**Hand-over after the visit: 100 A panel inlet**

The customer builds outdoor pumps and generator switchgear. They need a watertight pin and sleeve panel inlet: the fixed male half of a 277/480 V, five-wire coupling with a pilot contact. 4,000 a year.

**Connector (in service, IEC 60309-2, 125 A frame).** It needs:
- a shroud 81.5 mm outside, 72.5 mm inside at the floor, 71 mm deep, with a key 8 x 6.5 mm at 6 o'clock;
- four 10 mm pins and a 12 mm earth pin, evenly spaced on a 42.5 mm circle, at full diameter to 67 mm from the floor; earth at 5 o'clock;
- a central pilot pin, 6 mm by 40 mm, which parts first;
- a hand-turned ring with two opposed lugs, 29 degrees wide and 99 mm apart. The lugs' level must be taken from the standard.

Other voltages follow next year. They only move the earth in 30 degree steps, and must not need a second set of moulds.

**Back box.** Face 140 mm square, not to be overhung; opening 87 mm; four M5 screws on a 124 mm square. At most 105 mm in front of the panel and 55 mm behind it.

**Wiring.** On site, from behind, with hand keys only: 4 to 1/0 AWG, pilot 16 to 12 AWG. Nothing may drop into the box.

**Duty.** 100 A continuous. IP67 with the connector on, -25 to +50 °C. People lean on the connector: 650 N sideways at the shroud's mouth. The cable hangs with 150 N. Plugging puts 80 N on each power pin, in and out.

**Mass.** Under 1.5 kg, since one hand holds it while the screws are started.

**Cost.** Factory cost of 70 US dollars.

**Maker.** A plastics moulder with a bar-turning shop. The toolroom builds side slides but no lifters. Assembly is by hand.

**Design reasoning**

## What the connector and the box leave open

The plug face and the hole pattern are given. I choose how the pins are held, how the wires are clamped, how the ring is kept on, and how the joints stay dry.

Load cases:
- **Leaning, 650 N at the mouth.** The joint behind the shroud's collar lies 78 mm back, so it sees 650 x 78 = 50.7 N m. The hanging cable adds to this, as its 150 N pulls down beyond the mouth; the lever depends on the connector's length and isn't in the sums yet.
- **Locked and hanging.** I take a hand on the ring to squeeze the front gasket with up to about 415 N, an estimate to be tested. With the cable that is 565 N, or 283 N a lug. I size for 300 N.
- **Plugging.** 5 x 80 = 400 N, both ways.

## Where 48 mm of terminal goes

Two screws on a 1/0 wire need a bore about 35 mm long with its drill point, and I make the terminal 48 mm long in all. The pilot's terminal has to sit behind the others, where a key can reach its screw.

| Choice | Option | At the brief's limits | Verdict |
|---|---|---|---|
| Terminal position | all in front of the panel | shroud 71 + carrier 7 + wire bore 35 = 113 mm, limit 105 | no |
| | straddling it, 14.5 mm in front | 92.5 in front, 48.8 behind | taken |
| Shroud | die-cast zinc | the barrel is about 70 cm3: 0.46 kg against 0.10 in nylon, so about 1.7 kg in all | no |
| | moulded nylon | 1.34 kg in all, and it insulates | taken |
| Wire joint | bolted cable lugs | need a crimping tool on site | no |
| | pillar terminals with set screws | a hand key does it | taken |
| Ring retention | separate retaining plate | one more piece and its screws, by hand | no |
| | lip trapped between collar and flange | uses joints already there | taken |

## One piece of brass per pole

Pin and terminal are one piece, so there is no joint between them to loosen and heat. A 10 mm pin carries 100 / 78.5 = 1.3 A/mm2.

The cost aim decides the stock. Hexagon bar, 20 mm across flats, keeps its drawn flats as the key that stops the terminal turning on its axis, so its screws stay facing outward. Round bar would need milled flats on 20,000 power pins a year. The price is that over half of the bar becomes chips.

The wire bore is 12 mm and the screws are M12, as wide as the bore, so no strand slips past. At 7.9 N m a screw presses with 7.9 / (0.2 x 0.012) = 3.3 kN. Fully home it leaves a gap 2 mm high, under 14 mm2, so 4 AWG (21.2 mm2) is gripped.

The earth pin is 71 mm long and the others 70. Their noses are rounded by 4 and 3 mm, so all five are at full diameter to 67 mm.

## Twelve positions from one set of moulds

Two carriers hold the pins. The front one has a twelve-sided rim and one tab, which enters a notch in line with the key. A mould insert moves the tab for another voltage. In any wrong position the tab holds the housing more than 2 mm open, so the fault shows at assembly.

Walls 2.5 mm thick part the terminals. Barriers rise 3.2 mm past the carriers' joint, so a path over a crest is at least 6.4 mm. Slots 8 mm wide pass the key but not the M12 screw.

## Drawing the connector home

The ring's lip is 3.4 mm thick in a 4 mm space, so it spins freely. The lugs slope by 3 degrees, so they hold if friction exceeds tan 3° = 0.05. Dry nylon usually has several times that; wet and shaken, on the connector's own ramps, it is to be tested. At a lug's root, on its mean thickness, 300 N gives 6 x 300 x 5.9 / (31 x 3.6²) = 26 MPa.

The gasket's bead stands 2 mm ahead of the shroud's floor, so the connector meets rubber before its insert can bottom. I choose soft silicone because it must still yield at -25 °C.

## Clamping nylon without losing the preload

Screws that clamp nylon loosen as it creeps. Each blind nut therefore has a shank that runs through the joint. The M4 screw draws the nylon up by 0.05 mm and then seats its washer on the steel. Leaning tips the collar about the joint's edge, at radius 58.5 mm, and in the worst direction puts 50,700 x 111 / (111² + 2 x 58.5² + 6²) = 293 N on one nut. The O-ring's squeeze adds roughly 190 N, an estimate to be tested. Once the nip has crept away, they press together with 20 MPa under the nut's 24 mm2 head.

## Pieces and processes at 4,000 a year

| Piece | No. | Material | Process | What it asks |
|---|---|---|---|---|
| Flange | 1 | PA6-GF30 V0 | injection moulding | 3 mm walls, ribbed back, straight pull; a steel ring 1.3 mm thick at its edge forms the gap round the skirt |
| Shroud | 1 | PA6-GF30 V0 | injection moulding, two slides | parting on the key; collar's face a shallow cone |
| Locking ring | 1 | PA6-GF30 | injection moulding | lip open behind the lugs, so no lifters |
| Front and rear carriers | 1 each | PA6-GF30 V0 | injection moulding | cored pockets, draft, slots open to the rear |
| Phase and neutral pins | 4 | brass C360, nickel plated | turned from hexagon bar | largest section = bar |
| Earth and pilot pins | 1 each | the same | the same | the same |
| Blind nut | 4 | stainless steel 304 | cold heading, drilled and tapped | small square head |
| Mating gasket | 1 | silicone | rubber moulding | parting clear of the bead |
| Panel gasket | 1 | EPDM foam | die cutting | webs of 4 mm or more |

Bought: ten M12 x 12 and one M4 x 6 set screws; four M4 x 6 screws with washers; two 2.9 x 9.5 tapping screws; one O-ring 90 x 2 and four 5.5 x 1.5.

## Order of assembly

1. Start the set screws in the pins, leaving the bores open. Their points must be level with the bores' walls, as a screw left further out fouls its channel.
2. Drop the pins into the rear carrier, fit the front carrier and screw the two together.
3. Press the nuts into the shroud's collar and stretch the mating gasket into its groove.
4. Pass the ring's lugs through the collar's cut-outs from behind and turn it.
5. Seat the carriers in the shroud, tab in notch.
6. Lay the O-rings in the flange, fit it and tighten the four screws.
7. Hang the panel gasket on the flange's studs.

## Check against the brief

| Target | Verdict |
|---|---|
| Shroud, key, pins, earth position | met: 81.5 outside, 72.5 inside, 71 deep; key 8 x 6.5; pins 10 and 12 on 42.5; earth at 5 o'clock |
| Lugs | width and spacing met, 29 degrees and 99 mm; their level, 10.9 mm ahead of the bead, is an estimate to check against the standard before tooling; the brief is missed here, and the connector may not lock, until the lugs are moved to the standard's own level |
| Pilot parts first | pin 40 mm, 30 shorter than the phases; sequence to be tested with the connector |
| Other voltages without new moulds | met, by an insert |
| Box face, opening, screws | met: 140 square; four holes for M5 on a 124 mm square; largest part through the opening, the flange's skirt, 85 mm of the 87 |
| 105 in front, 55 behind | met: 92.5 and 48.8 |
| Under 1.5 kg | met without the cap: 1.34; with it, to be weighed |
| Wire sizes, hand keys | bores and closing gaps suit them: 1/0 is about 9.5 mm across in 12, and 12 AWG 2.3 in the pilot's 4.2, which closes to 0.9 mm2 where 16 AWG has 1.3; pull-out to be tested |
| Nothing drops into the box | met in wiring: the terminals' screws are captive |
| 100 A, 480 V | heating and insulation to be tested |
| IP67, -25 to +50 °C | with the connector on, to be tested; with it off, a watertight inlet is missed until there is a cap |
| 650 N sideways | to be tested: without the cable there are 3 MPa in the barrel and 20 MPa under the nuts; the cable's share and the bending of the collar and flange have to be worked out before release |
| 150 N on the cable | lug stress 26 MPa if it pulls straight out; its downward pull on the shroud is to be worked out from the connector's length; to be tested with the connector |
| 80 N a pin | not shown yet: 400 N is only about 0.5 MPa on the rear carrier's shoulder when pushed, and 0.7 MPa on the front carrier's rim when pulled, but the pull also bends the front carrier's 2.5 mm deck, which has to be worked out for repeated plugging |
| 70 dollars | not costed; hexagon bar and the shared moulds serve it |

Trade-offs I make, though the missing cap and the live screw are hazards that stay open:
- The pins have no seals, so an unmated inlet needs a cap. Rain among the terminals can end in a shock, so before release a tethered watertight cap that locks on the ring's lugs must come with each inlet. Its ramps, which follow from the lugs' level in the standard, its seal and its tether have to be worked out; its mass has to fit in the 0.16 kg left, and its price in the 70 dollars.
- Only friction holds the ring.
- The screws press straight on the strands, with no pressure plate.
- The brass may reach about 200 MPa at the end of the screw thread, an estimate to be tested.
- An open terminal screw is about 6 mm from the box's opening. Unused terminals must be screwed down, but one may be forgotten and make the box live. A channel with a turn to spare would let its screw back out to about 4 mm from the opening, so the channels stop a screw within 0.5 mm of opening its bore. The room this frees holds a plain nylon skirt on the flange, 1.7 mm thick, which lines the opening to 2.5 mm behind the panel's face and ends 3 mm short of the key slots. A box wall thicker than 2.5 mm keeps a bare edge behind the skirt, so the buyer has to be asked how thick it is, and the skirt's length and the spacing at 480 V must be settled to suit.

The model doesn't have these changes yet: it still has the lugs at their estimated level, and it lacks the cap.

design.py (build123d, millimetres) builds the pieces and their assembly, and ends with product, the parts list, where each made piece names the folder of its shop programs. Its other words: bodies: what moves as one, the first standing still; joins: how the copies of a body hold; joints: a tree, each at 0 in the pose drawn; stops: copies that meet at the end of a range; order: each copy with the way it comes from, and how far; show: about six seconds of the product at work; stands: false if it is held, hung or bolted down; mounted: what a wall, door or bench holds; yearly: how many are made in a year; spec: the ratings, loads, sizes and flows of such a product; turn: leaves its place by turning; tools: tool points with their payload.

FILE: design.py
"""Watertight pin and sleeve panel inlet, 100 A, 277/480 V, five wires and a pilot."""

from math import cos, radians, sin, tan

from build123d import *


# Mouldings and pins lie along z, which runs from the flange's back toward the connector.
DRAFT, WALL, RIB, ROOT, PLAY = 0.6, 3, 1.7, 0.8, 0.3
SLOPE = tan(radians(DRAFT))

# Levels along the axis
FLANGE_Z, JOINT_Z, COLLAR_Z, FACE_Z, RING_Z = 8, 12, 16, 19, 36
LEDGE_Z, SEAT_Z, TAIL_Z, PILOT_TAIL_Z = 14.5, 9, -36, -49

# Flange: North American 100 A back box pattern, for four M5 screws
FLANGE_W, FLANGE_CORNER, FLANGE_EDGE, HOLE_PITCH, HOLE_D = 140, 7, 2.5, 124, 5.5
BOSS_R = 58.5
FLANGE_BORE_R, LAND_R, LAND_W, CUTOUT_D = 40.9, 44, 2.5, 87
LINING_R, LINING_Z = FLANGE_BORE_R + RIB, -5  # a skirt lines the box's opening and ends short of the key slots
STOP_W, STOP_D, STOP_PITCH, STOP_H = 1.5, 5, 112, 2.5  # a rim and four studs meet the panel at 37 % squeeze
PANEL_GASKET_T, GASKET_HOLE_D = 4, 4.2  # the holes grip the studs and close on the screws' threads
PANEL_GASKET_W, PANEL_GASKET_CORNER = FLANGE_W - 2 * (STOP_W + PLAY), FLANGE_CORNER - STOP_W - PLAY
ORING_BORE, ORING_CORD, GROOVE_W, GROOVE_H = 90, 2, 2.6, 1.5  # 25 % squeeze

# Plug face: IEC 60309-2, 125 A frame, five poles, earth at 7h
SHROUD_R, BORE_R, SHROUD_L = 81.5 / 2, 72.5 / 2, 71
KEY_W, KEY_H = 8, 6.5
KEY_L = 20
POLES, PIN_R, EARTH_ANGLE = 5, 42.5 / 2, -60
PHASE_D, EARTH_D, PILOT_D, TIP_D, DIMPLE_D = 10, 12, 6, 4, 2
EARTH_L, PHASE_L, PILOT_L = 71, 70, 40  # with the connector's staggered sleeves: earth first, pilot last
MOUTH_Z = FACE_Z + SHROUD_L

# Collar and blind nuts
COLLAR_R, GAP_R, GAP_ANGLE, GAP_SPAN = 60.7, 49.2, -28, 34
NOTCH_R, NOTCH_W = 55, 8.2
COLLAR_FALL = 0.7  # the face is a shallow cone, which frees the mould's slides
NUT_R, NUT_ANGLE, NUT_W, NUT_MARK_D, NUT_MARK_H = 52.5, 30, 7, 4.5, 0.1
NUT_HEAD, NUT_D, NUT_M, NUT_DRILL, NUT_DEPTH, NUT_THREAD = 1.2, 5.6, 4, 3.3, 8.6, 6.5
NUT_CHAMFER, NUT_LEAD = 0.15, 0.5  # lead-in for the seal
WASHER_Z, WASHER_T, HOUSING_SCREW_L, NUT_BOSS_R = 4.5, 0.8, 6, 4.8
NIP = 0.05  # the screw draws the nylon up by this much, then clamps its washer on the nut's end
NUT_L = COLLAR_Z - NUT_HEAD - WASHER_Z - NIP
SEAL_BORE, SEAL_CORD, SEAL_SEAT_D, SEAL_SEAT_H = 5.5, 1.5, 8, 2  # an O-ring round each nut, 20 % squeeze

# Mating gasket
GASKET_R, BULGE_R, BULGE_AT = 48.5, 13, 41.8
GASKET_T, NECK_R, STRETCH = 4, SHROUD_R - 1.25, 0.04  # stretched over the barrel, it closes into a groove
BEAD_AT, BEAD_W, BEAD_H = 2, 2, 1  # the connector's rim meets the bead 2 before its insert can bottom

# Bayonet ring
RING_R, RING_BORE_R, RING_ANGLE = 66, 61, -7
LUG_R, LUG_SPAN, FACE_STEP = 49.5, 29, 0.4
LUG_T, LUG_RAMP = 3.7, 3  # the connector's long ramps give the draw; level and slope are estimates, not the standard's sizes
GRIPS, GRIP_W, GRIP_H, MARKS, MARK_R, MARK_D = 12, 5, 0.7, 16, 63.5, 3

# Carriers and their seat
FACETS, SEAT_R, FINGER_W, FINGER_T, SLIT_W = 12, 32, 10.6, 3, 1.8
PIN_COLLAR_D, PIN_COLLAR_H = 15, 1
RIM_R, SKIRT_R, PLATE_R, CELL_WALL, WELL_R, TURRET_R = 35, 29.8, 43.8, 2.5, 8.7, 8
INDEX_R, INDEX_W = 39, 6  # a tab in line with the key fixes the clock position; a mould insert sets it for each voltage
CHANNEL_R, CHANNEL_W, HOOD_WALL, SLOT_W = 38, 13.4, 2, 8  # the wall stops a screw once its bore is open
PILOT_CHANNEL_R, PILOT_CHANNEL_W, PILOT_SLOT_W = 7.9, 4.6, 3
ENTRY_D, ENTRY_L = 14.5, 6  # sleeves round the wires' insulation
POST_R, POST_ANGLE, POST_D, POST_Z = 31, 108, 6.4, 5.5
CARRIER_SCREW_D, CARRIER_SCREW_L, POST_HOLE_D = 2.9, 9.5, 2.4

# Pillar terminals for 4 to 1/0 AWG, pilot for 16 to 12 AWG; the screws fill the bores' width, so that no strand escapes
TERMINAL_AF, WIRE_D, WIRE_DEPTH, WIRE_OFFSET = 20, 12, 31, 2
SET_M, SET_L, SET_POINT_D, SET_PITCH = 12, 12, 8.5, 1.75
SET_Z, SET_DEPTH, SET_TRAVEL = (-12, -27), 15.2, 10  # closes to 13.5 mm2, where 4 AWG has 21.2
PILOT_AF, PILOT_WIRE_D, PILOT_DEPTH, PILOT_OFFSET = 10, 4.2, 10, 1
PILOT_M, PILOT_SET_L, PILOT_POINT_D, PILOT_PITCH = 4, 6, 2.5, 0.7
PILOT_SET_Z, PILOT_SET_DEPTH, PILOT_TRAVEL = -44, 7.3, 3.78  # closes to 0.9 mm2, where 16 AWG has 1.3
FLOOR_Z, PILOT_FLOOR_Z = TAIL_Z - PLAY, PILOT_TAIL_Z - PLAY  # the pins float to find their sleeves
DECK_Z = FACE_Z - PIN_COLLAR_H  # the pins' collars end level with the shroud's floor
ROOF_Z = DECK_Z - CELL_WALL

NUT_PLACES = PolarLocations(NUT_R, 4, NUT_ANGLE, rotate=False).locations
POLE_PLACES = PolarLocations(PIN_R, POLES).locations
POST_PLACES = [Rot(Z=side * POST_ANGLE) * Pos(POST_R, 0) for side in (1, -1)]
HOLE_PLACES = GridLocations(HOLE_PITCH, HOLE_PITCH, 2, 2).locations
STOP_PLACES = GridLocations(STOP_PITCH, STOP_PITCH, 2, 2).locations
OUTWARD = (Align.MIN, Align.CENTER)
UP, DOWN = (Align.CENTER, Align.CENTER, Align.MIN), (Align.CENTER, Align.CENTER, Align.MAX)


def level(z):
    return Plane.XY.offset(z)


def taper(sketch, z0, z1, mode=Mode.ADD):
    """Extrudes a sketch from z0 to z1, narrowing by the draft."""
    for face in sketch.faces():
        with BuildPart(mode=Mode.PRIVATE) as prism:
            extrude(Pos(Z=z0) * face, z1 - z0, dir=(0, 0, 1))
            draft(prism.faces().sort_by(Axis.Z)[1:-1], Plane((0, 0, z0), z_dir=(0, 0, z1 - z0)), DRAFT)
        add(prism.part, mode=mode)


def boss(r, z0, z1, mode=Mode.ADD):
    """A round boss or cored hole from z0 to z1, narrowing by the draft."""
    add(Solid.make_cone(r, r - abs(z1 - z0) * SLOPE, abs(z1 - z0), Plane((0, 0, z0), z_dir=(0, 0, z1 - z0))), mode=mode)


def drilled(d, depth):
    """A blind hole along +z that ends in the drill's point."""
    with BuildSketch(Plane.XZ) as half:
        Polygon((0, 0), (d / 2, 0), (d / 2, depth), (0, depth + 0.3 * d), align=None)
    add(Solid.revolve(half.sketch.face(), 360, Axis.Z), mode=Mode.SUBTRACT)


def sectors(r0, r1, span, angle=0):
    """Two opposed segments of a ring."""
    with BuildSketch() as pair:
        with PolarLocations(0, 2, angle):
            Polygon((0, 0), (r1 + 1, -(r1 + 1) * tan(radians(span / 2))), (r1 + 1, (r1 + 1) * tan(radians(span / 2))), align=None)
        Circle(r1, mode=Mode.INTERSECT)
        Circle(r0, mode=Mode.SUBTRACT)
    return pair


def make_flange():
    roof = FLANGE_Z - WALL
    with BuildPart() as hollow:  # ribbed back
        with BuildSketch(mode=Mode.PRIVATE) as pan:
            RectangleRounded(FLANGE_W - 2 * WALL, FLANGE_W - 2 * WALL, FLANGE_CORNER - WALL)
        taper(pan, 0, roof)
        fillet(hollow.edges().group_by(Axis.Z)[-1], ROOT)
        boss(BOSS_R - WALL, roof, SEAT_Z)
        boss(LAND_R + LAND_W, SEAT_Z, 0, Mode.SUBTRACT)
        with BuildSketch(mode=Mode.PRIVATE) as ribs:
            with PolarLocations(LAND_R, 12, 15):
                Rectangle(FLANGE_W / 2, RIB, align=OUTWARD)
        taper(ribs, SEAT_Z, 0, Mode.SUBTRACT)
        with BuildSketch(mode=Mode.PRIVATE) as corners:
            with PolarLocations((HOLE_PITCH / 2 + 2) * 2**0.5, 4, 45, rotate=False):
                RectangleRounded(14, 14, 5)
        taper(corners, roof, 0, Mode.SUBTRACT)
        with Locations(*NUT_PLACES):
            boss(NUT_BOSS_R, SEAT_Z, WASHER_Z, Mode.SUBTRACT)
    with BuildPart() as flange:
        with BuildSketch(mode=Mode.PRIVATE) as square:
            RectangleRounded(FLANGE_W, FLANGE_W, FLANGE_CORNER)
        taper(square, 0, FLANGE_Z)
        fillet(flange.edges().group_by(Axis.Z)[-1], FLANGE_EDGE)
        with Locations(*HOLE_PLACES):
            boss(HOLE_D / 2, FLANGE_Z, 0, Mode.SUBTRACT)
        chamfer(flange.edges(Select.LAST).group_by(Axis.Z)[-1], 0.3)
        boss(BOSS_R, FLANGE_Z, JOINT_Z)
        add(hollow.part, mode=Mode.SUBTRACT)
        with BuildSketch(mode=Mode.PRIVATE) as rim:  # the panel gasket's stops
            add(square.sketch)
            offset(amount=-STOP_W, mode=Mode.SUBTRACT)
        taper(rim, 0, -STOP_H)
        with Locations(*STOP_PLACES):
            boss(STOP_D / 2, roof, -STOP_H)
        with BuildSketch(mode=Mode.PRIVATE) as peg:  # it ends inside the ring's lip
            with PolarLocations(NOTCH_R + PLAY, 1, 90):
                RectangleRounded(6, NOTCH_W - 2 * PLAY, 0.8, align=OUTWARD)
            Circle(BOSS_R - 0.1, mode=Mode.INTERSECT)
        taper(peg, JOINT_Z, COLLAR_Z)
        # Seat of the rear carrier and O-ring groove
        boss(PLATE_R + PLAY, JOINT_Z, SEAT_Z, Mode.SUBTRACT)
        boss(LAND_R, 0, SEAT_Z - WALL, Mode.SUBTRACT)
        boss(LINING_R, SEAT_Z - WALL, LINING_Z)  # skirt between the terminal screws and the panel's edge
        boss(FLANGE_BORE_R, SEAT_Z, LINING_Z, Mode.SUBTRACT)
        with BuildSketch(level(JOINT_Z)):
            Circle(ORING_BORE / 2 + GROOVE_W)
            Circle(ORING_BORE / 2, mode=Mode.SUBTRACT)
        extrude(amount=-GROOVE_H, mode=Mode.SUBTRACT)
        with Locations(*NUT_PLACES):  # each nut's shank is sealed by an O-ring of its own
            boss(SEAL_SEAT_D / 2, JOINT_Z, JOINT_Z - SEAL_SEAT_H, Mode.SUBTRACT)
            boss(NUT_D / 2 + 0.25, JOINT_Z, WASHER_Z, Mode.SUBTRACT)
    return flange.part


def nut_channels():
    """Four channels in the collar, open to its sides, that key the nuts' square heads."""
    length = 30
    with BuildPart() as channel:
        with BuildSketch(mode=Mode.PRIVATE) as mouth:
            Rectangle(NUT_W + 0.2 + 2 * length * SLOPE, 2 * (NUT_HEAD + (length - NUT_W / 2) * SLOPE))
        taper(mouth, length, 0)
    with BuildPart() as channels:
        for place in NUT_PLACES:
            add(place * Rot(Z=90 if place.position.X > 0 else -90) * Rot(X=90) * Pos(0, COLLAR_Z, -NUT_W / 2 - 0.1) * channel.part)
    return channels.part


def key_section(margin=0):
    with BuildSketch() as key:
        with Locations((0, -SHROUD_R)):
            SlotOverall(2 * (KEY_H + margin), KEY_W + 2 * margin, rotation=90)
    return key.sketch


def make_shroud():
    with BuildPart() as shroud:
        boss(COLLAR_R, COLLAR_Z - COLLAR_FALL, JOINT_Z)
        with Locations((0, 0, COLLAR_Z)):
            Cone(COLLAR_R, NECK_R, COLLAR_FALL, align=DOWN)
        taper(sectors(GAP_R, RING_R, GAP_SPAN, GAP_ANGLE), JOINT_Z, COLLAR_Z, Mode.SUBTRACT)
        with BuildSketch(mode=Mode.PRIVATE) as notch:
            with PolarLocations(NOTCH_R, 1, 90):
                RectangleRounded(10, NOTCH_W, 1, align=OUTWARD)
        taper(notch, JOINT_Z, COLLAR_Z, Mode.SUBTRACT)
        add(nut_channels(), mode=Mode.SUBTRACT)
        with Locations(*NUT_PLACES):
            boss(NUT_D / 2 - 0.015, JOINT_Z, COLLAR_Z, Mode.SUBTRACT)  # press fit on the nut's knurl
        with BuildSketch(Plane.XZ):  # the barrel, with the gasket's groove in its foot
            Polygon((0, COLLAR_Z), (NECK_R, COLLAR_Z), (NECK_R, COLLAR_Z + GASKET_T), (SHROUD_R, COLLAR_Z + GASKET_T + 0.2),
                    (SHROUD_R, MOUTH_Z), (0, MOUTH_Z), align=None)
        revolve(axis=Axis.Z)
        with BuildSketch(level(MOUTH_Z)):
            add(key_section())
        extrude(amount=-KEY_L)
        for side in (1, -1):  # two short pockets in each flank keep the key free of voids
            with BuildSketch(Plane.YZ.offset(side * KEY_W / 2)):
                with Locations((-SHROUD_R - 2.2, MOUTH_Z - KEY_L / 2)), GridLocations(0, 7, 1, 2):
                    SlotOverall(4, 2)
            extrude(amount=side * (WALL - KEY_W) / 2, taper=2, mode=Mode.SUBTRACT)
        with BuildSketch(level(COLLAR_Z + GASKET_T / 2)):  # a stub of the key stands in the gasket's notch
            add(key_section())
        extrude(amount=-GASKET_T)
        boss(BORE_R + SHROUD_L * SLOPE, MOUTH_Z, FACE_Z, Mode.SUBTRACT)
        chamfer(shroud.edges().group_by(Axis.Z)[-1], 0.3)
        # Twelve-sided seat; six of its flats are fingers set off by slits, which guide the carrier but don't spring
        with BuildSketch(mode=Mode.PRIVATE) as seat:
            RegularPolygon(SEAT_R, FACETS, major_radius=False)
        taper(seat, FACE_Z, LEDGE_Z, Mode.SUBTRACT)
        with BuildSketch(mode=Mode.PRIVATE) as recess:
            RegularPolygon(RIM_R, FACETS, major_radius=False)
            with PolarLocations(0, 1, -90):
                RectangleRounded(INDEX_R + PLAY, INDEX_W + PLAY, ROOT, align=OUTWARD)
        taper(recess, JOINT_Z, LEDGE_Z, Mode.SUBTRACT)
        with BuildSketch(level(FACE_Z)):
            with PolarLocations(SEAT_R - 2, FACETS // 2, 180 / FACETS):
                Rectangle(8, FINGER_W + 2 * SLIT_W, align=OUTWARD)
                RectangleRounded(FINGER_T + 1.9, FINGER_W, 1.2, align=OUTWARD, mode=Mode.SUBTRACT)
            Circle(BORE_R, mode=Mode.INTERSECT)
        extrude(amount=-2.5, mode=Mode.SUBTRACT)
    return shroud.part


def lug_windows():  # the ring's lip is open behind each lug
    with BuildPart() as windows:
        taper(sectors(LUG_R - 2, RING_BORE_R + 2 * PLAY, LUG_SPAN + 2), FLANGE_Z + PLAY, RING_Z - 1.2)
    return windows.part


def make_locking_ring():
    back, lip, lug_top = FLANGE_Z + PLAY, JOINT_Z - PLAY, RING_Z - FACE_STEP
    lean = (RING_Z - lip) * SLOPE
    with BuildPart() as lug:
        with BuildSketch(Plane.XZ) as section:
            with Locations((LUG_R, lug_top)):
                Rectangle(RING_BORE_R + 0.7 - LUG_R, 5, align=(Align.MIN, Align.MAX))
            fillet(section.vertices().group_by(Axis.Y)[-1].sort_by(Axis.X)[0], 1.5)
        revolve(section.sketch.rotate(Axis.Z, -LUG_SPAN / 2), Axis.Z, LUG_SPAN)
        # Self-locking ramp and its lead-in
        split(bisect_by=Plane(Pos(Z=lug_top - LUG_T) * Rot(X=LUG_RAMP)))
        split(bisect_by=Plane(Pos(0, 9, lug_top - LUG_T) * Rot(X=20)))
    with BuildPart() as ring:
        with BuildSketch(Plane.XZ) as profile:  # lip and waist
            Polygon((BOSS_R + PLAY, back), (RING_BORE_R + WALL - lean, back), (RING_BORE_R + WALL, RING_Z - WALL), (RING_R, RING_Z - WALL),
                    (RING_R, RING_Z), (RING_BORE_R + lean, RING_Z), (RING_BORE_R, lip), (BOSS_R + PLAY + 0.05, lip), align=None)
            fillet(profile.vertices().sort_by_distance((RING_BORE_R + WALL, RING_Z - WALL))[0], ROOT)
        revolve(axis=Axis.Z)
        with BuildSketch(level(RING_Z)):
            with PolarLocations(RING_R + GRIP_H, GRIPS, 180 / GRIPS):
                Polygon((0, -GRIP_W / 2), (0, GRIP_W / 2), (-1.5, GRIP_W / 2 + 2), (-1.5, -GRIP_W / 2 - 2), align=None)
        extrude(amount=-WALL)
        with BuildSketch(mode=Mode.PRIVATE) as grips:
            with PolarLocations(RING_BORE_R + 1, GRIPS, 180 / GRIPS):
                RectangleRounded(RING_R + GRIP_H - RING_BORE_R - 1.2, WALL, 0.8, align=OUTWARD)
        taper(grips, RING_Z - WALL, back)
        add(lug_windows(), mode=Mode.SUBTRACT)
        with PolarLocations(0, 2):
            add(lug.part)
        fillet(ring.edges().filter_by(GeomType.ELLIPSE).sort_by(SortBy.LENGTH)[-2:], ROOT)  # the lugs' roots
        with Locations((0, 0, RING_Z)), PolarLocations(MARK_R, MARKS):  # ejector marks
            Cylinder(MARK_D / 2, FACE_STEP, align=DOWN, mode=Mode.SUBTRACT)
    return ring.part


def make_front_carrier():
    with BuildPart() as carrier:
        with BuildSketch(mode=Mode.PRIVATE) as rim:
            RegularPolygon(RIM_R - 0.15, FACETS, major_radius=False)
            fillet(rim.vertices(), 6)
            with PolarLocations(0, 1, -90 - EARTH_ANGLE):
                RectangleRounded(INDEX_R, INDEX_W, ROOT, align=OUTWARD)
        taper(rim, JOINT_Z, LEDGE_Z)
        boss(SEAT_R - 0.2, LEDGE_Z, DECK_Z)
        with Locations(*POLE_PLACES[1:]):  # creepage collars round the live pins
            boss(PIN_COLLAR_D / 2, DECK_Z, FACE_Z)
        fillet(carrier.edges().group_by(Axis.Z)[-1], 0.5)
        # Hollow back with a sleeve for each pin and two screw posts
        with BuildSketch(mode=Mode.PRIVATE) as hollow:
            Circle(SKIRT_R)
            with Locations(*POST_PLACES):
                Circle(POST_D / 2, mode=Mode.SUBTRACT)
        taper(hollow, JOINT_Z, ROOF_Z, Mode.SUBTRACT)
        with Locations(*POLE_PLACES):
            boss(PIN_COLLAR_D / 2, ROOF_Z, JOINT_Z)
        boss(PILOT_AF / 2, ROOF_Z, JOINT_Z)
        with Locations(*POST_PLACES):
            boss(POST_D / 2, JOINT_Z, POST_Z)
            boss(POST_HOLE_D / 2, POST_Z, POST_Z - CELL_WALL + CARRIER_SCREW_L + 0.7, Mode.SUBTRACT)
        for places, d in ((POLE_PLACES[:1], EARTH_D), (POLE_PLACES[1:], PHASE_D), ([Pos()], PILOT_D)):
            with Locations(*places):
                boss(d / 2 + 0.2, FACE_Z, JOINT_Z, Mode.SUBTRACT)
    return carrier.part


def cells(wall):
    """Five terminal pockets with their screw channels; with a wall, the outline round them."""
    flat, half = TERMINAL_AF / 2 + 0.6 + wall, radians(180 / POLES)
    apex, hood = (CELL_WALL - wall) / 2 / sin(half), min(wall, HOOD_WALL)
    with BuildSketch() as cell:
        with Locations((PIN_R, 0)):
            Trapezoid(6 * flat * tan(radians(30)), 2 * flat, 60, rotation=-90)
        Polygon((apex, 0), (apex + 60 * cos(half), -60 * sin(half)), (apex + 60 * cos(half), 60 * sin(half)), align=None, mode=Mode.INTERSECT)
        with Locations((PIN_R, 0)):
            RectangleRounded(CHANNEL_R + hood - PIN_R, CHANNEL_W + 2 * hood, 0.6 + hood, align=OUTWARD)
    with BuildSketch() as star:
        with PolarLocations(0, POLES):
            add(cell.sketch)
        if wall:
            Circle(PIN_R)
    return star


def pockets():  # room for the terminals, the pilot and the screw posts
    with BuildPart() as room:
        taper(cells(0), JOINT_Z, FLOOR_Z)
        boss(WELL_R, JOINT_Z, FLOOR_Z)
        with Locations((0, 0, FLOOR_Z)):  # lead-in
            Cone(PILOT_AF / 2, WELL_R - (JOINT_Z - FLOOR_Z) * SLOPE, 2, align=DOWN)
        with BuildSketch(mode=Mode.PRIVATE) as pilot_pocket:  # with its screw fitted, the pilot seats one way only
            RegularPolygon(PILOT_AF / 2 + PLAY, 6, major_radius=False, rotation=30)
            with PolarLocations(0, 1, 180):
                RectangleRounded(PILOT_CHANNEL_R, PILOT_CHANNEL_W, 0.5, align=OUTWARD)
        taper(pilot_pocket, FLOOR_Z, PILOT_FLOOR_Z)
        with Locations(*POST_PLACES):
            boss((POST_D + PLAY) / 2, JOINT_Z, POST_Z)
    return room.part


def make_rear_carrier():
    back, turret, post_floor, crest = FLOOR_Z - CELL_WALL, PILOT_FLOOR_Z - 2, POST_Z - CELL_WALL, ROOF_Z - PLAY
    rim = SEAT_Z + 0.2  # end play, so that the carriers never hold the sealed joint open
    with BuildPart() as carrier:
        boss(PLATE_R, JOINT_Z, rim)
        taper(cells(CELL_WALL), rim, back)
        with BuildSketch(mode=Mode.PRIVATE) as pilot_hood:
            Circle(TURRET_R)
            with PolarLocations(0, 1, 180):
                RectangleRounded(PILOT_CHANNEL_R + RIB, PILOT_CHANNEL_W + 2 * RIB, 0.5 + RIB, align=OUTWARD)
        taper(pilot_hood, back, turret)
        with Locations(*POST_PLACES):
            boss(POST_D / 2 + CELL_WALL, rim, post_floor)
            boss(CARRIER_SCREW_D / 2 + 0.2, post_floor, POST_Z, Mode.SUBTRACT)
        add(pockets(), mode=Mode.SUBTRACT)
        # Barriers reach into the front carrier
        with BuildSketch(mode=Mode.PRIVATE) as barriers:
            Circle(WELL_R + RIB)
            with PolarLocations(0, POLES, 180 / POLES):
                Rectangle(POST_R - POST_D / 2 - 0.6, RIB, align=OUTWARD)
        taper(barriers, JOINT_Z, crest)
        boss(WELL_R + 0.1, crest, JOINT_Z, Mode.SUBTRACT)
        # Wire entries: a sleeve for the insulation, then a funnel for the strands
        with PolarLocations(PIN_R - WIRE_OFFSET, POLES):
            boss(ENTRY_D / 2 + RIB, back, back - ENTRY_L)
            boss(ENTRY_D / 2 + ENTRY_L * SLOPE, back - ENTRY_L, back, Mode.SUBTRACT)
            with Locations((0, 0, back)):
                Cone(ENTRY_D / 2, WIRE_D / 2 + PLAY, CELL_WALL, align=UP, mode=Mode.SUBTRACT)
        with Locations((PILOT_OFFSET, 0)):
            boss(PILOT_WIRE_D / 2 + 0.75, turret, PILOT_FLOOR_Z, Mode.SUBTRACT)
        # Key slots, narrower than the terminal screws, which they keep captive
        with BuildSketch(mode=Mode.PRIVATE) as slots:
            with PolarLocations(CHANNEL_R - 1.5, POLES):
                Rectangle(6, SLOT_W, align=OUTWARD)
        taper(slots, back, max(SET_Z) + SLOT_W / 2, Mode.SUBTRACT)
        with BuildSketch(mode=Mode.PRIVATE) as pilot_slot:
            with PolarLocations(PILOT_CHANNEL_R - 1, 1, 180):
                Rectangle(4, PILOT_SLOT_W, align=OUTWARD)
        taper(pilot_slot, turret, PILOT_SET_Z + PILOT_SLOT_W / 2, Mode.SUBTRACT)
    return carrier.part


def contact(d, length, af, tail, wire_d, wire_depth, wire_offset, screw_d, screw_depth, screw_levels):
    """A round-nosed pin on a hexagonal pillar terminal, its screws toward +y."""
    with BuildPart() as pin:
        with BuildSketch(level(tail)):
            RegularPolygon(af / 2, 6, major_radius=False)
        extrude(amount=JOINT_Z - tail)
        with BuildSketch(level(JOINT_Z)):
            Circle(d / 2)
        extrude(amount=FACE_Z + length - JOINT_Z)
        fillet(pin.edges().sort_by(Axis.Z)[-1], (d - TIP_D) / 2)
        with Locations((0, -wire_offset, tail)):
            drilled(wire_d, wire_depth)
            Cone(wire_d / 2 + 0.5, wire_d / 2, 0.5, align=UP, mode=Mode.SUBTRACT)
        with BuildSketch(Plane.XZ.offset(-af / 2)):
            with Locations(*[(0, z) for z in screw_levels]):
                Circle(screw_d / 2)
        extrude(amount=screw_depth, mode=Mode.SUBTRACT)
    return pin.part


def make_phase_pin():
    return contact(PHASE_D, PHASE_L, TERMINAL_AF, TAIL_Z, WIRE_D, WIRE_DEPTH, WIRE_OFFSET, SET_M, SET_DEPTH, SET_Z)


def make_earth_pin():
    with BuildPart() as pin:
        add(contact(EARTH_D, EARTH_L, TERMINAL_AF, TAIL_Z, WIRE_D, WIRE_DEPTH, WIRE_OFFSET, SET_M, SET_DEPTH, SET_Z))
        with Locations((0, 0, FACE_Z + EARTH_L)):
            Cone(0, DIMPLE_D / 2, DIMPLE_D / 2 / tan(radians(30)), align=DOWN, mode=Mode.SUBTRACT)
    return pin.part


def make_pilot_pin():
    return contact(PILOT_D, PILOT_L, PILOT_AF, PILOT_TAIL_Z, PILOT_WIRE_D, PILOT_DEPTH, PILOT_OFFSET, PILOT_M, PILOT_SET_DEPTH, [PILOT_SET_Z])


def make_blind_nut():
    with BuildPart() as nut:
        with BuildSketch():
            RectangleRounded(NUT_W, NUT_W, 0.5)
        extrude(amount=NUT_HEAD)
        with Locations((0, 0, NUT_HEAD)):  # the heading punch's mark
            Cylinder(NUT_MARK_D / 2, NUT_MARK_H, align=DOWN, mode=Mode.SUBTRACT)
        Cylinder(NUT_D / 2, NUT_L, align=DOWN)
        chamfer(nut.edges().sort_by(Axis.Z)[0], NUT_CHAMFER, NUT_LEAD, reference=nut.faces().sort_by(Axis.Z)[0])
        with Locations((0, 0, -NUT_L)):
            Cylinder(NUT_M / 2, NUT_THREAD, align=UP, mode=Mode.SUBTRACT)
            drilled(NUT_DRILL, NUT_DEPTH)
    return nut.part


def make_mating_gasket():
    with BuildPart() as gasket:
        with BuildSketch(level(GASKET_T)):
            Circle(GASKET_R)
            with Locations((0, -BULGE_AT)):
                Circle(BULGE_R)
            Circle(NECK_R - STRETCH, mode=Mode.SUBTRACT)
            add(key_section(0.1), mode=Mode.SUBTRACT)
        extrude(amount=-GASKET_T - COLLAR_FALL)
        Cone(COLLAR_R, NECK_R, COLLAR_FALL, align=DOWN, mode=Mode.SUBTRACT)  # the back lies on the collar's cone
        with BuildSketch(level(GASKET_T)):  # the bead follows the connector's rim round its keyway
            Circle(SHROUD_R + BEAD_AT + BEAD_W)
            add(key_section(BEAD_AT + BEAD_W))
            offset(amount=-BEAD_W / 2)
            offset(amount=-BEAD_W, mode=Mode.SUBTRACT)
        extrude(amount=BEAD_H)
        fillet(gasket.edges().group_by(Axis.Z)[-1], 0.8)
    return gasket.part


def make_panel_gasket():  # at its free thickness, before mounting
    with BuildPart() as gasket:
        with BuildSketch():
            RectangleRounded(PANEL_GASKET_W, PANEL_GASKET_W, PANEL_GASKET_CORNER)
            Circle(CUTOUT_D / 2, mode=Mode.SUBTRACT)
            with Locations(*HOLE_PLACES, *STOP_PLACES):
                Circle(GASKET_HOLE_D / 2, mode=Mode.SUBTRACT)
        extrude(amount=PANEL_GASKET_T)
    return gasket.part


def make_set_screw(d, length, point_d):
    with BuildPart() as screw:
        Cylinder(d / 2, length, align=DOWN)
        chamfer(screw.edges().sort_by(Axis.Z)[0], (d - point_d) / 2)
        with BuildSketch():
            RegularPolygon(d / 4, 6, major_radius=False)
        extrude(amount=-0.4 * length, mode=Mode.SUBTRACT)
    return screw.part


def make_pan_screw(d, length, head_d, head_h):
    with BuildPart() as screw:
        Cylinder(head_d / 2, head_h, align=UP)
        fillet(screw.edges().sort_by(Axis.Z)[-1], head_h / 2)
        Cylinder(d / 2, length, align=DOWN)
        with BuildSketch(level(head_h)):
            Rectangle(d, d / 4)
            Rectangle(d / 4, d)
        extrude(amount=-d / 2, mode=Mode.SUBTRACT)
    return screw.part


def make_washer(bore, d, thickness):
    with BuildPart() as washer:
        Cylinder(d / 2, thickness, align=UP)
        Hole(bore / 2)
    return washer.part


def make_o_ring(bore, cord):
    with BuildPart() as ring:
        Torus((bore + cord) / 2, cord / 2)
    return ring.part


INLET = Pos(Z=FLANGE_W / 2) * Rot(X=90)
INSERT = INLET * Rot(Z=EARTH_ANGLE)
PILOT = INSERT * Rot(Z=90)
PIN_PLACES = [INSERT * pole * Rot(Z=-90) for pole in POLE_PLACES]
SET_PLACES = [pin * Pos(0, WIRE_D / 2 - WIRE_OFFSET + SET_L, z) * Rot(X=-90) for pin in PIN_PLACES for z in SET_Z]
PILOT_SET_PLACE = PILOT * Pos(0, PILOT_WIRE_D / 2 - PILOT_OFFSET + PILOT_SET_L, PILOT_SET_Z) * Rot(X=-90)

if __name__ == "__main__":
    phase_pin, blind_nut, terminal_screw = make_phase_pin(), make_blind_nut(), make_set_screw(SET_M, SET_L, SET_POINT_D)
    housing_screw, carrier_screw = make_pan_screw(NUT_M, HOUSING_SCREW_L, 8, 3.1), make_pan_screw(CARRIER_SCREW_D, CARRIER_SCREW_L, 5.5, 2.4)
    nut_seal, washer = make_o_ring(SEAL_BORE, SEAL_CORD), make_washer(4.3, 9, WASHER_T)
    assembly = Compound(children=[
        INLET * make_flange(),  # Flange-1
        INLET * make_shroud(),  # Shroud-1
        INLET * Rot(Z=RING_ANGLE) * make_locking_ring(),  # Locking ring-1
        INLET * Pos(Z=COLLAR_Z) * make_mating_gasket(),  # Mating gasket-1
        INLET * Pos(Z=-PANEL_GASKET_T) * make_panel_gasket(),  # Panel gasket-1
        INLET * Pos(Z=JOINT_Z - GROOVE_H / 2) * make_o_ring(ORING_BORE, ORING_CORD),  # O-ring-1
        INSERT * make_front_carrier(),  # Front carrier-1
        INSERT * make_rear_carrier(),  # Rear carrier-1
        PIN_PLACES[0] * make_earth_pin(),  # Earth pin-1
        *[place * phase_pin for place in PIN_PLACES[1:]],  # Phase pin
        PILOT * make_pilot_pin(),  # Pilot pin-1
        *[place * terminal_screw for place in SET_PLACES],  # Terminal screw
        PILOT_SET_PLACE * make_set_screw(PILOT_M, PILOT_SET_L, PILOT_POINT_D),  # Pilot screw-1
        *[INLET * place * Pos(Z=COLLAR_Z - NUT_HEAD) * blind_nut for place in NUT_PLACES],  # Blind nut
        *[INLET * place * Pos(Z=JOINT_Z - SEAL_SEAT_H / 2) * nut_seal for place in NUT_PLACES],  # Nut seal
        *[INLET * place * Pos(Z=WASHER_Z - WASHER_T) * washer for place in NUT_PLACES],  # Housing washer
        *[INLET * place * Pos(Z=WASHER_Z - WASHER_T) * Rot(X=180) * housing_screw for place in NUT_PLACES],  # Housing screw
        *[INSERT * place * Pos(Z=POST_Z - CELL_WALL) * Rot(X=180) * carrier_screw for place in POST_PLACES],  # Carrier screw
    ])


def copies(name, count):
    return [f"{name}-{n + 1}" for n in range(count)]


FRONT, REAR = [0, -1, 0], [0, 1, 0]
POWER_PINS = ["Earth pin-1", *copies("Phase pin", POLES - 1)]
# Each set screw runs from the open bore to the wire, or with none to the far wall: joint, screw, pin, place, pitch, degrees
CLAMPS = [(f"clamp {n + 1}", f"Terminal screw-{n + 1}", POWER_PINS[n // 2], place, SET_PITCH, 360 * SET_TRAVEL / SET_PITCH)
          for n, place in enumerate(SET_PLACES)]
CLAMPS.append(("pilot clamp", "Pilot screw-1", "Pilot pin-1", PILOT_SET_PLACE, PILOT_PITCH, 360 * PILOT_TRAVEL / PILOT_PITCH))

product = {
    "name": "Pin and sleeve panel inlet, 100 A",
    "yearly": 4000,
    "pieces": {
        "Flange": {"folder": "flange", "material": "PA6-GF30 V0", "finish": "#9a9c9c plastic"},
        "Shroud": {"folder": "shroud", "material": "PA6-GF30 V0", "finish": "#c4201a plastic"},
        "Locking ring": {"folder": "locking_ring", "material": "PA6-GF30", "finish": "#959396 plastic"},
        "Front carrier": {"folder": "front_carrier", "material": "PA6-GF30 V0", "finish": "black plastic"},
        "Rear carrier": {"folder": "rear_carrier", "material": "PA6-GF30 V0", "finish": "black plastic"},
        "Phase pin": {"folder": "phase_pin", "material": "brass C360", "finish": "nickel"},  # three phases and the neutral
        "Earth pin": {"folder": "earth_pin", "material": "brass C360", "finish": "nickel"},
        "Pilot pin": {"folder": "pilot_pin", "material": "brass C360", "finish": "nickel"},
        "Blind nut": {"folder": "blind_nut", "material": "stainless steel 304", "finish": "stainless steel"},
        "Mating gasket": {"folder": "mating_gasket", "material": "silicone", "finish": "#6e6468 rubber"},  # 30 Shore A
        "Panel gasket": {"folder": "panel_gasket", "material": "foam", "finish": "black rubber"},  # closed-cell EPDM sponge
        "O-ring": {"bought": f"ORING {ORING_BORE}x{ORING_CORD}", "material": "rubber EPDM"},
        "Nut seal": {"bought": f"ORING {SEAL_BORE}x{SEAL_CORD}", "material": "rubber EPDM"},
        "Terminal screw": {"bought": f"ISO4026 M{SET_M}x{SET_L}", "finish": "stainless steel"},
        "Pilot screw": {"bought": f"ISO4026 M{PILOT_M}x{PILOT_SET_L}", "finish": "stainless steel"},
        "Housing screw": {"bought": f"ISO7045 M{NUT_M}x{HOUSING_SCREW_L}", "finish": "stainless steel"},  # 1.2 N m, steel on steel
        "Housing washer": {"bought": f"ISO7089 M{NUT_M}", "finish": "stainless steel"},
        "Carrier screw": {"bought": f"TAPPING {CARRIER_SCREW_D}x{CARRIER_SCREW_L}", "finish": "stainless steel"},
    },
    "bodies": {"housing": ["Flange-1"], "ring": ["Locking ring-1"], **{name: [copy] for name, copy, *_ in CLAMPS}},
    "joins": [
        ["Mating gasket-1", "Shroud-1", "press"],  # stretched on by hand
        *[[nut, "Shroud-1", "press"] for nut in copies("Blind nut", 4)],
    ],
    "joints": [
        # The ring spins freely; mated, the gasket stops it and friction on the connector's ramps holds it
        {"name": "lock", "type": "hinge", "on": "housing", "moves": "ring", "at": INLET.position, "axis": FRONT},
        *[{"name": name, "type": "screw", "on": "housing", "moves": name, "at": place.position, "axis": -place.z_axis.direction,
           "pitch": pitch, "range": [0, turn]} for name, _, _, place, pitch, turn in CLAMPS],
    ],
    "stops": [{"joint": name, "at": turn, "between": [screw, pin]} for name, screw, pin, _, _, turn in CLAMPS],
    "order": [
        *[{"group": f"pole {n}", "steps": [
            {"put": [pin]},
            {"put": [f"Terminal screw-{2 * n + k}" for k in (1, 2)], "from": SET_PLACES[2 * n].z_axis.direction, "travel": 15},
        ]} for n, pin in enumerate(POWER_PINS)],
        {"group": "pilot", "steps": [{"put": ["Pilot pin-1"]}, {"put": ["Pilot screw-1"], "from": PILOT_SET_PLACE.z_axis.direction, "travel": 10}]},
        {"group": "insert", "steps": [
            {"put": ["Rear carrier-1"]},
            *[{"put": [f"@pole {n}"], "from": FRONT, "travel": 130} for n in range(POLES)],
            {"put": ["@pilot"], "from": FRONT, "travel": 140},
            {"put": ["Front carrier-1"], "from": FRONT, "travel": 90},
            {"put": copies("Carrier screw", 2), "from": REAR, "travel": 65},
        ]},
        {"put": ["Shroud-1"]},
        {"put": copies("Blind nut", 4), "from": FRONT, "travel": 90},
        {"put": ["Mating gasket-1"], "from": FRONT, "travel": 80},
        {"put": ["Locking ring-1"], "from": REAR, "travel": 40, "turn": {"at": INLET.position, "axis": FRONT, "angle": GAP_ANGLE - RING_ANGLE}},
        {"put": ["@insert"], "from": REAR, "travel": 90},
        {"group": "base", "steps": [{"put": ["Flange-1"]}, {"put": ["O-ring-1", *copies("Nut seal", 4)], "from": FRONT, "travel": 15}]},
        {"put": ["@base"], "from": REAR, "travel": 70},
        {"put": copies("Housing washer", 4), "from": REAR, "travel": 60},
        {"put": copies("Housing screw", 4), "from": REAR, "travel": 60},
        {"put": ["Panel gasket-1"], "from": REAR, "travel": 60},
    ],
    "show": [
        {"move": {name: 0.55 * turn for name, *_, turn in CLAMPS}, "seconds": 1.5},
        {"move": {"lock": 90}, "seconds": 1.5},
        {"move": {"lock": 180}, "seconds": 1.2},
        {"move": {"lock": 0}, "seconds": 1.8},
    ],
    "stands": False,
    "mounted": ["Flange-1", "Panel gasket-1"],
    "spec": {
        "mates": [["Shroud-1", "CEE 125 5 plug"], ["Flange-1", f"holes {HOLE_PITCH}"]],
        # What is pulled away is the cable's connector; the ring frees it and stays on the inlet
        "swap": {"pull": FRONT, "grip": "Locking ring-1", "release": "lock", "live": False, "tools": False},
        # IP67 holds only with a connector or cap locked on; fuse and contactor lie upstream
        "volts": 480, "amps": 100, "hz": 60, "ka": 10, "watts_lost": 6, "ip": 67, "grams": 1340,
        "loads": [
            {"joint": "clamp 1", "newton_metres": 7.9},
            {"joint": "pilot clamp", "newton_metres": 1},
            {"on": "Shroud-1", "newtons": 650, "way": [0, 0, -1], "at": (INLET * Pos(0, SHROUD_R, MOUTH_Z)).position},  # the connector's leverage
            {"on": "Locking ring-1", "newtons": 300, "way": FRONT,  # a lug's share of the gasket's squeeze and a tug on the cable
             "at": (INLET * Rot(Z=RING_ANGLE) * Pos((LUG_R + RING_BORE_R) / 2, 0, RING_Z - LUG_T)).position},
            {"on": "Phase pin-1", "newtons": 80, "way": REAR},  # a pin's share of the insertion force
        ],
    },
}
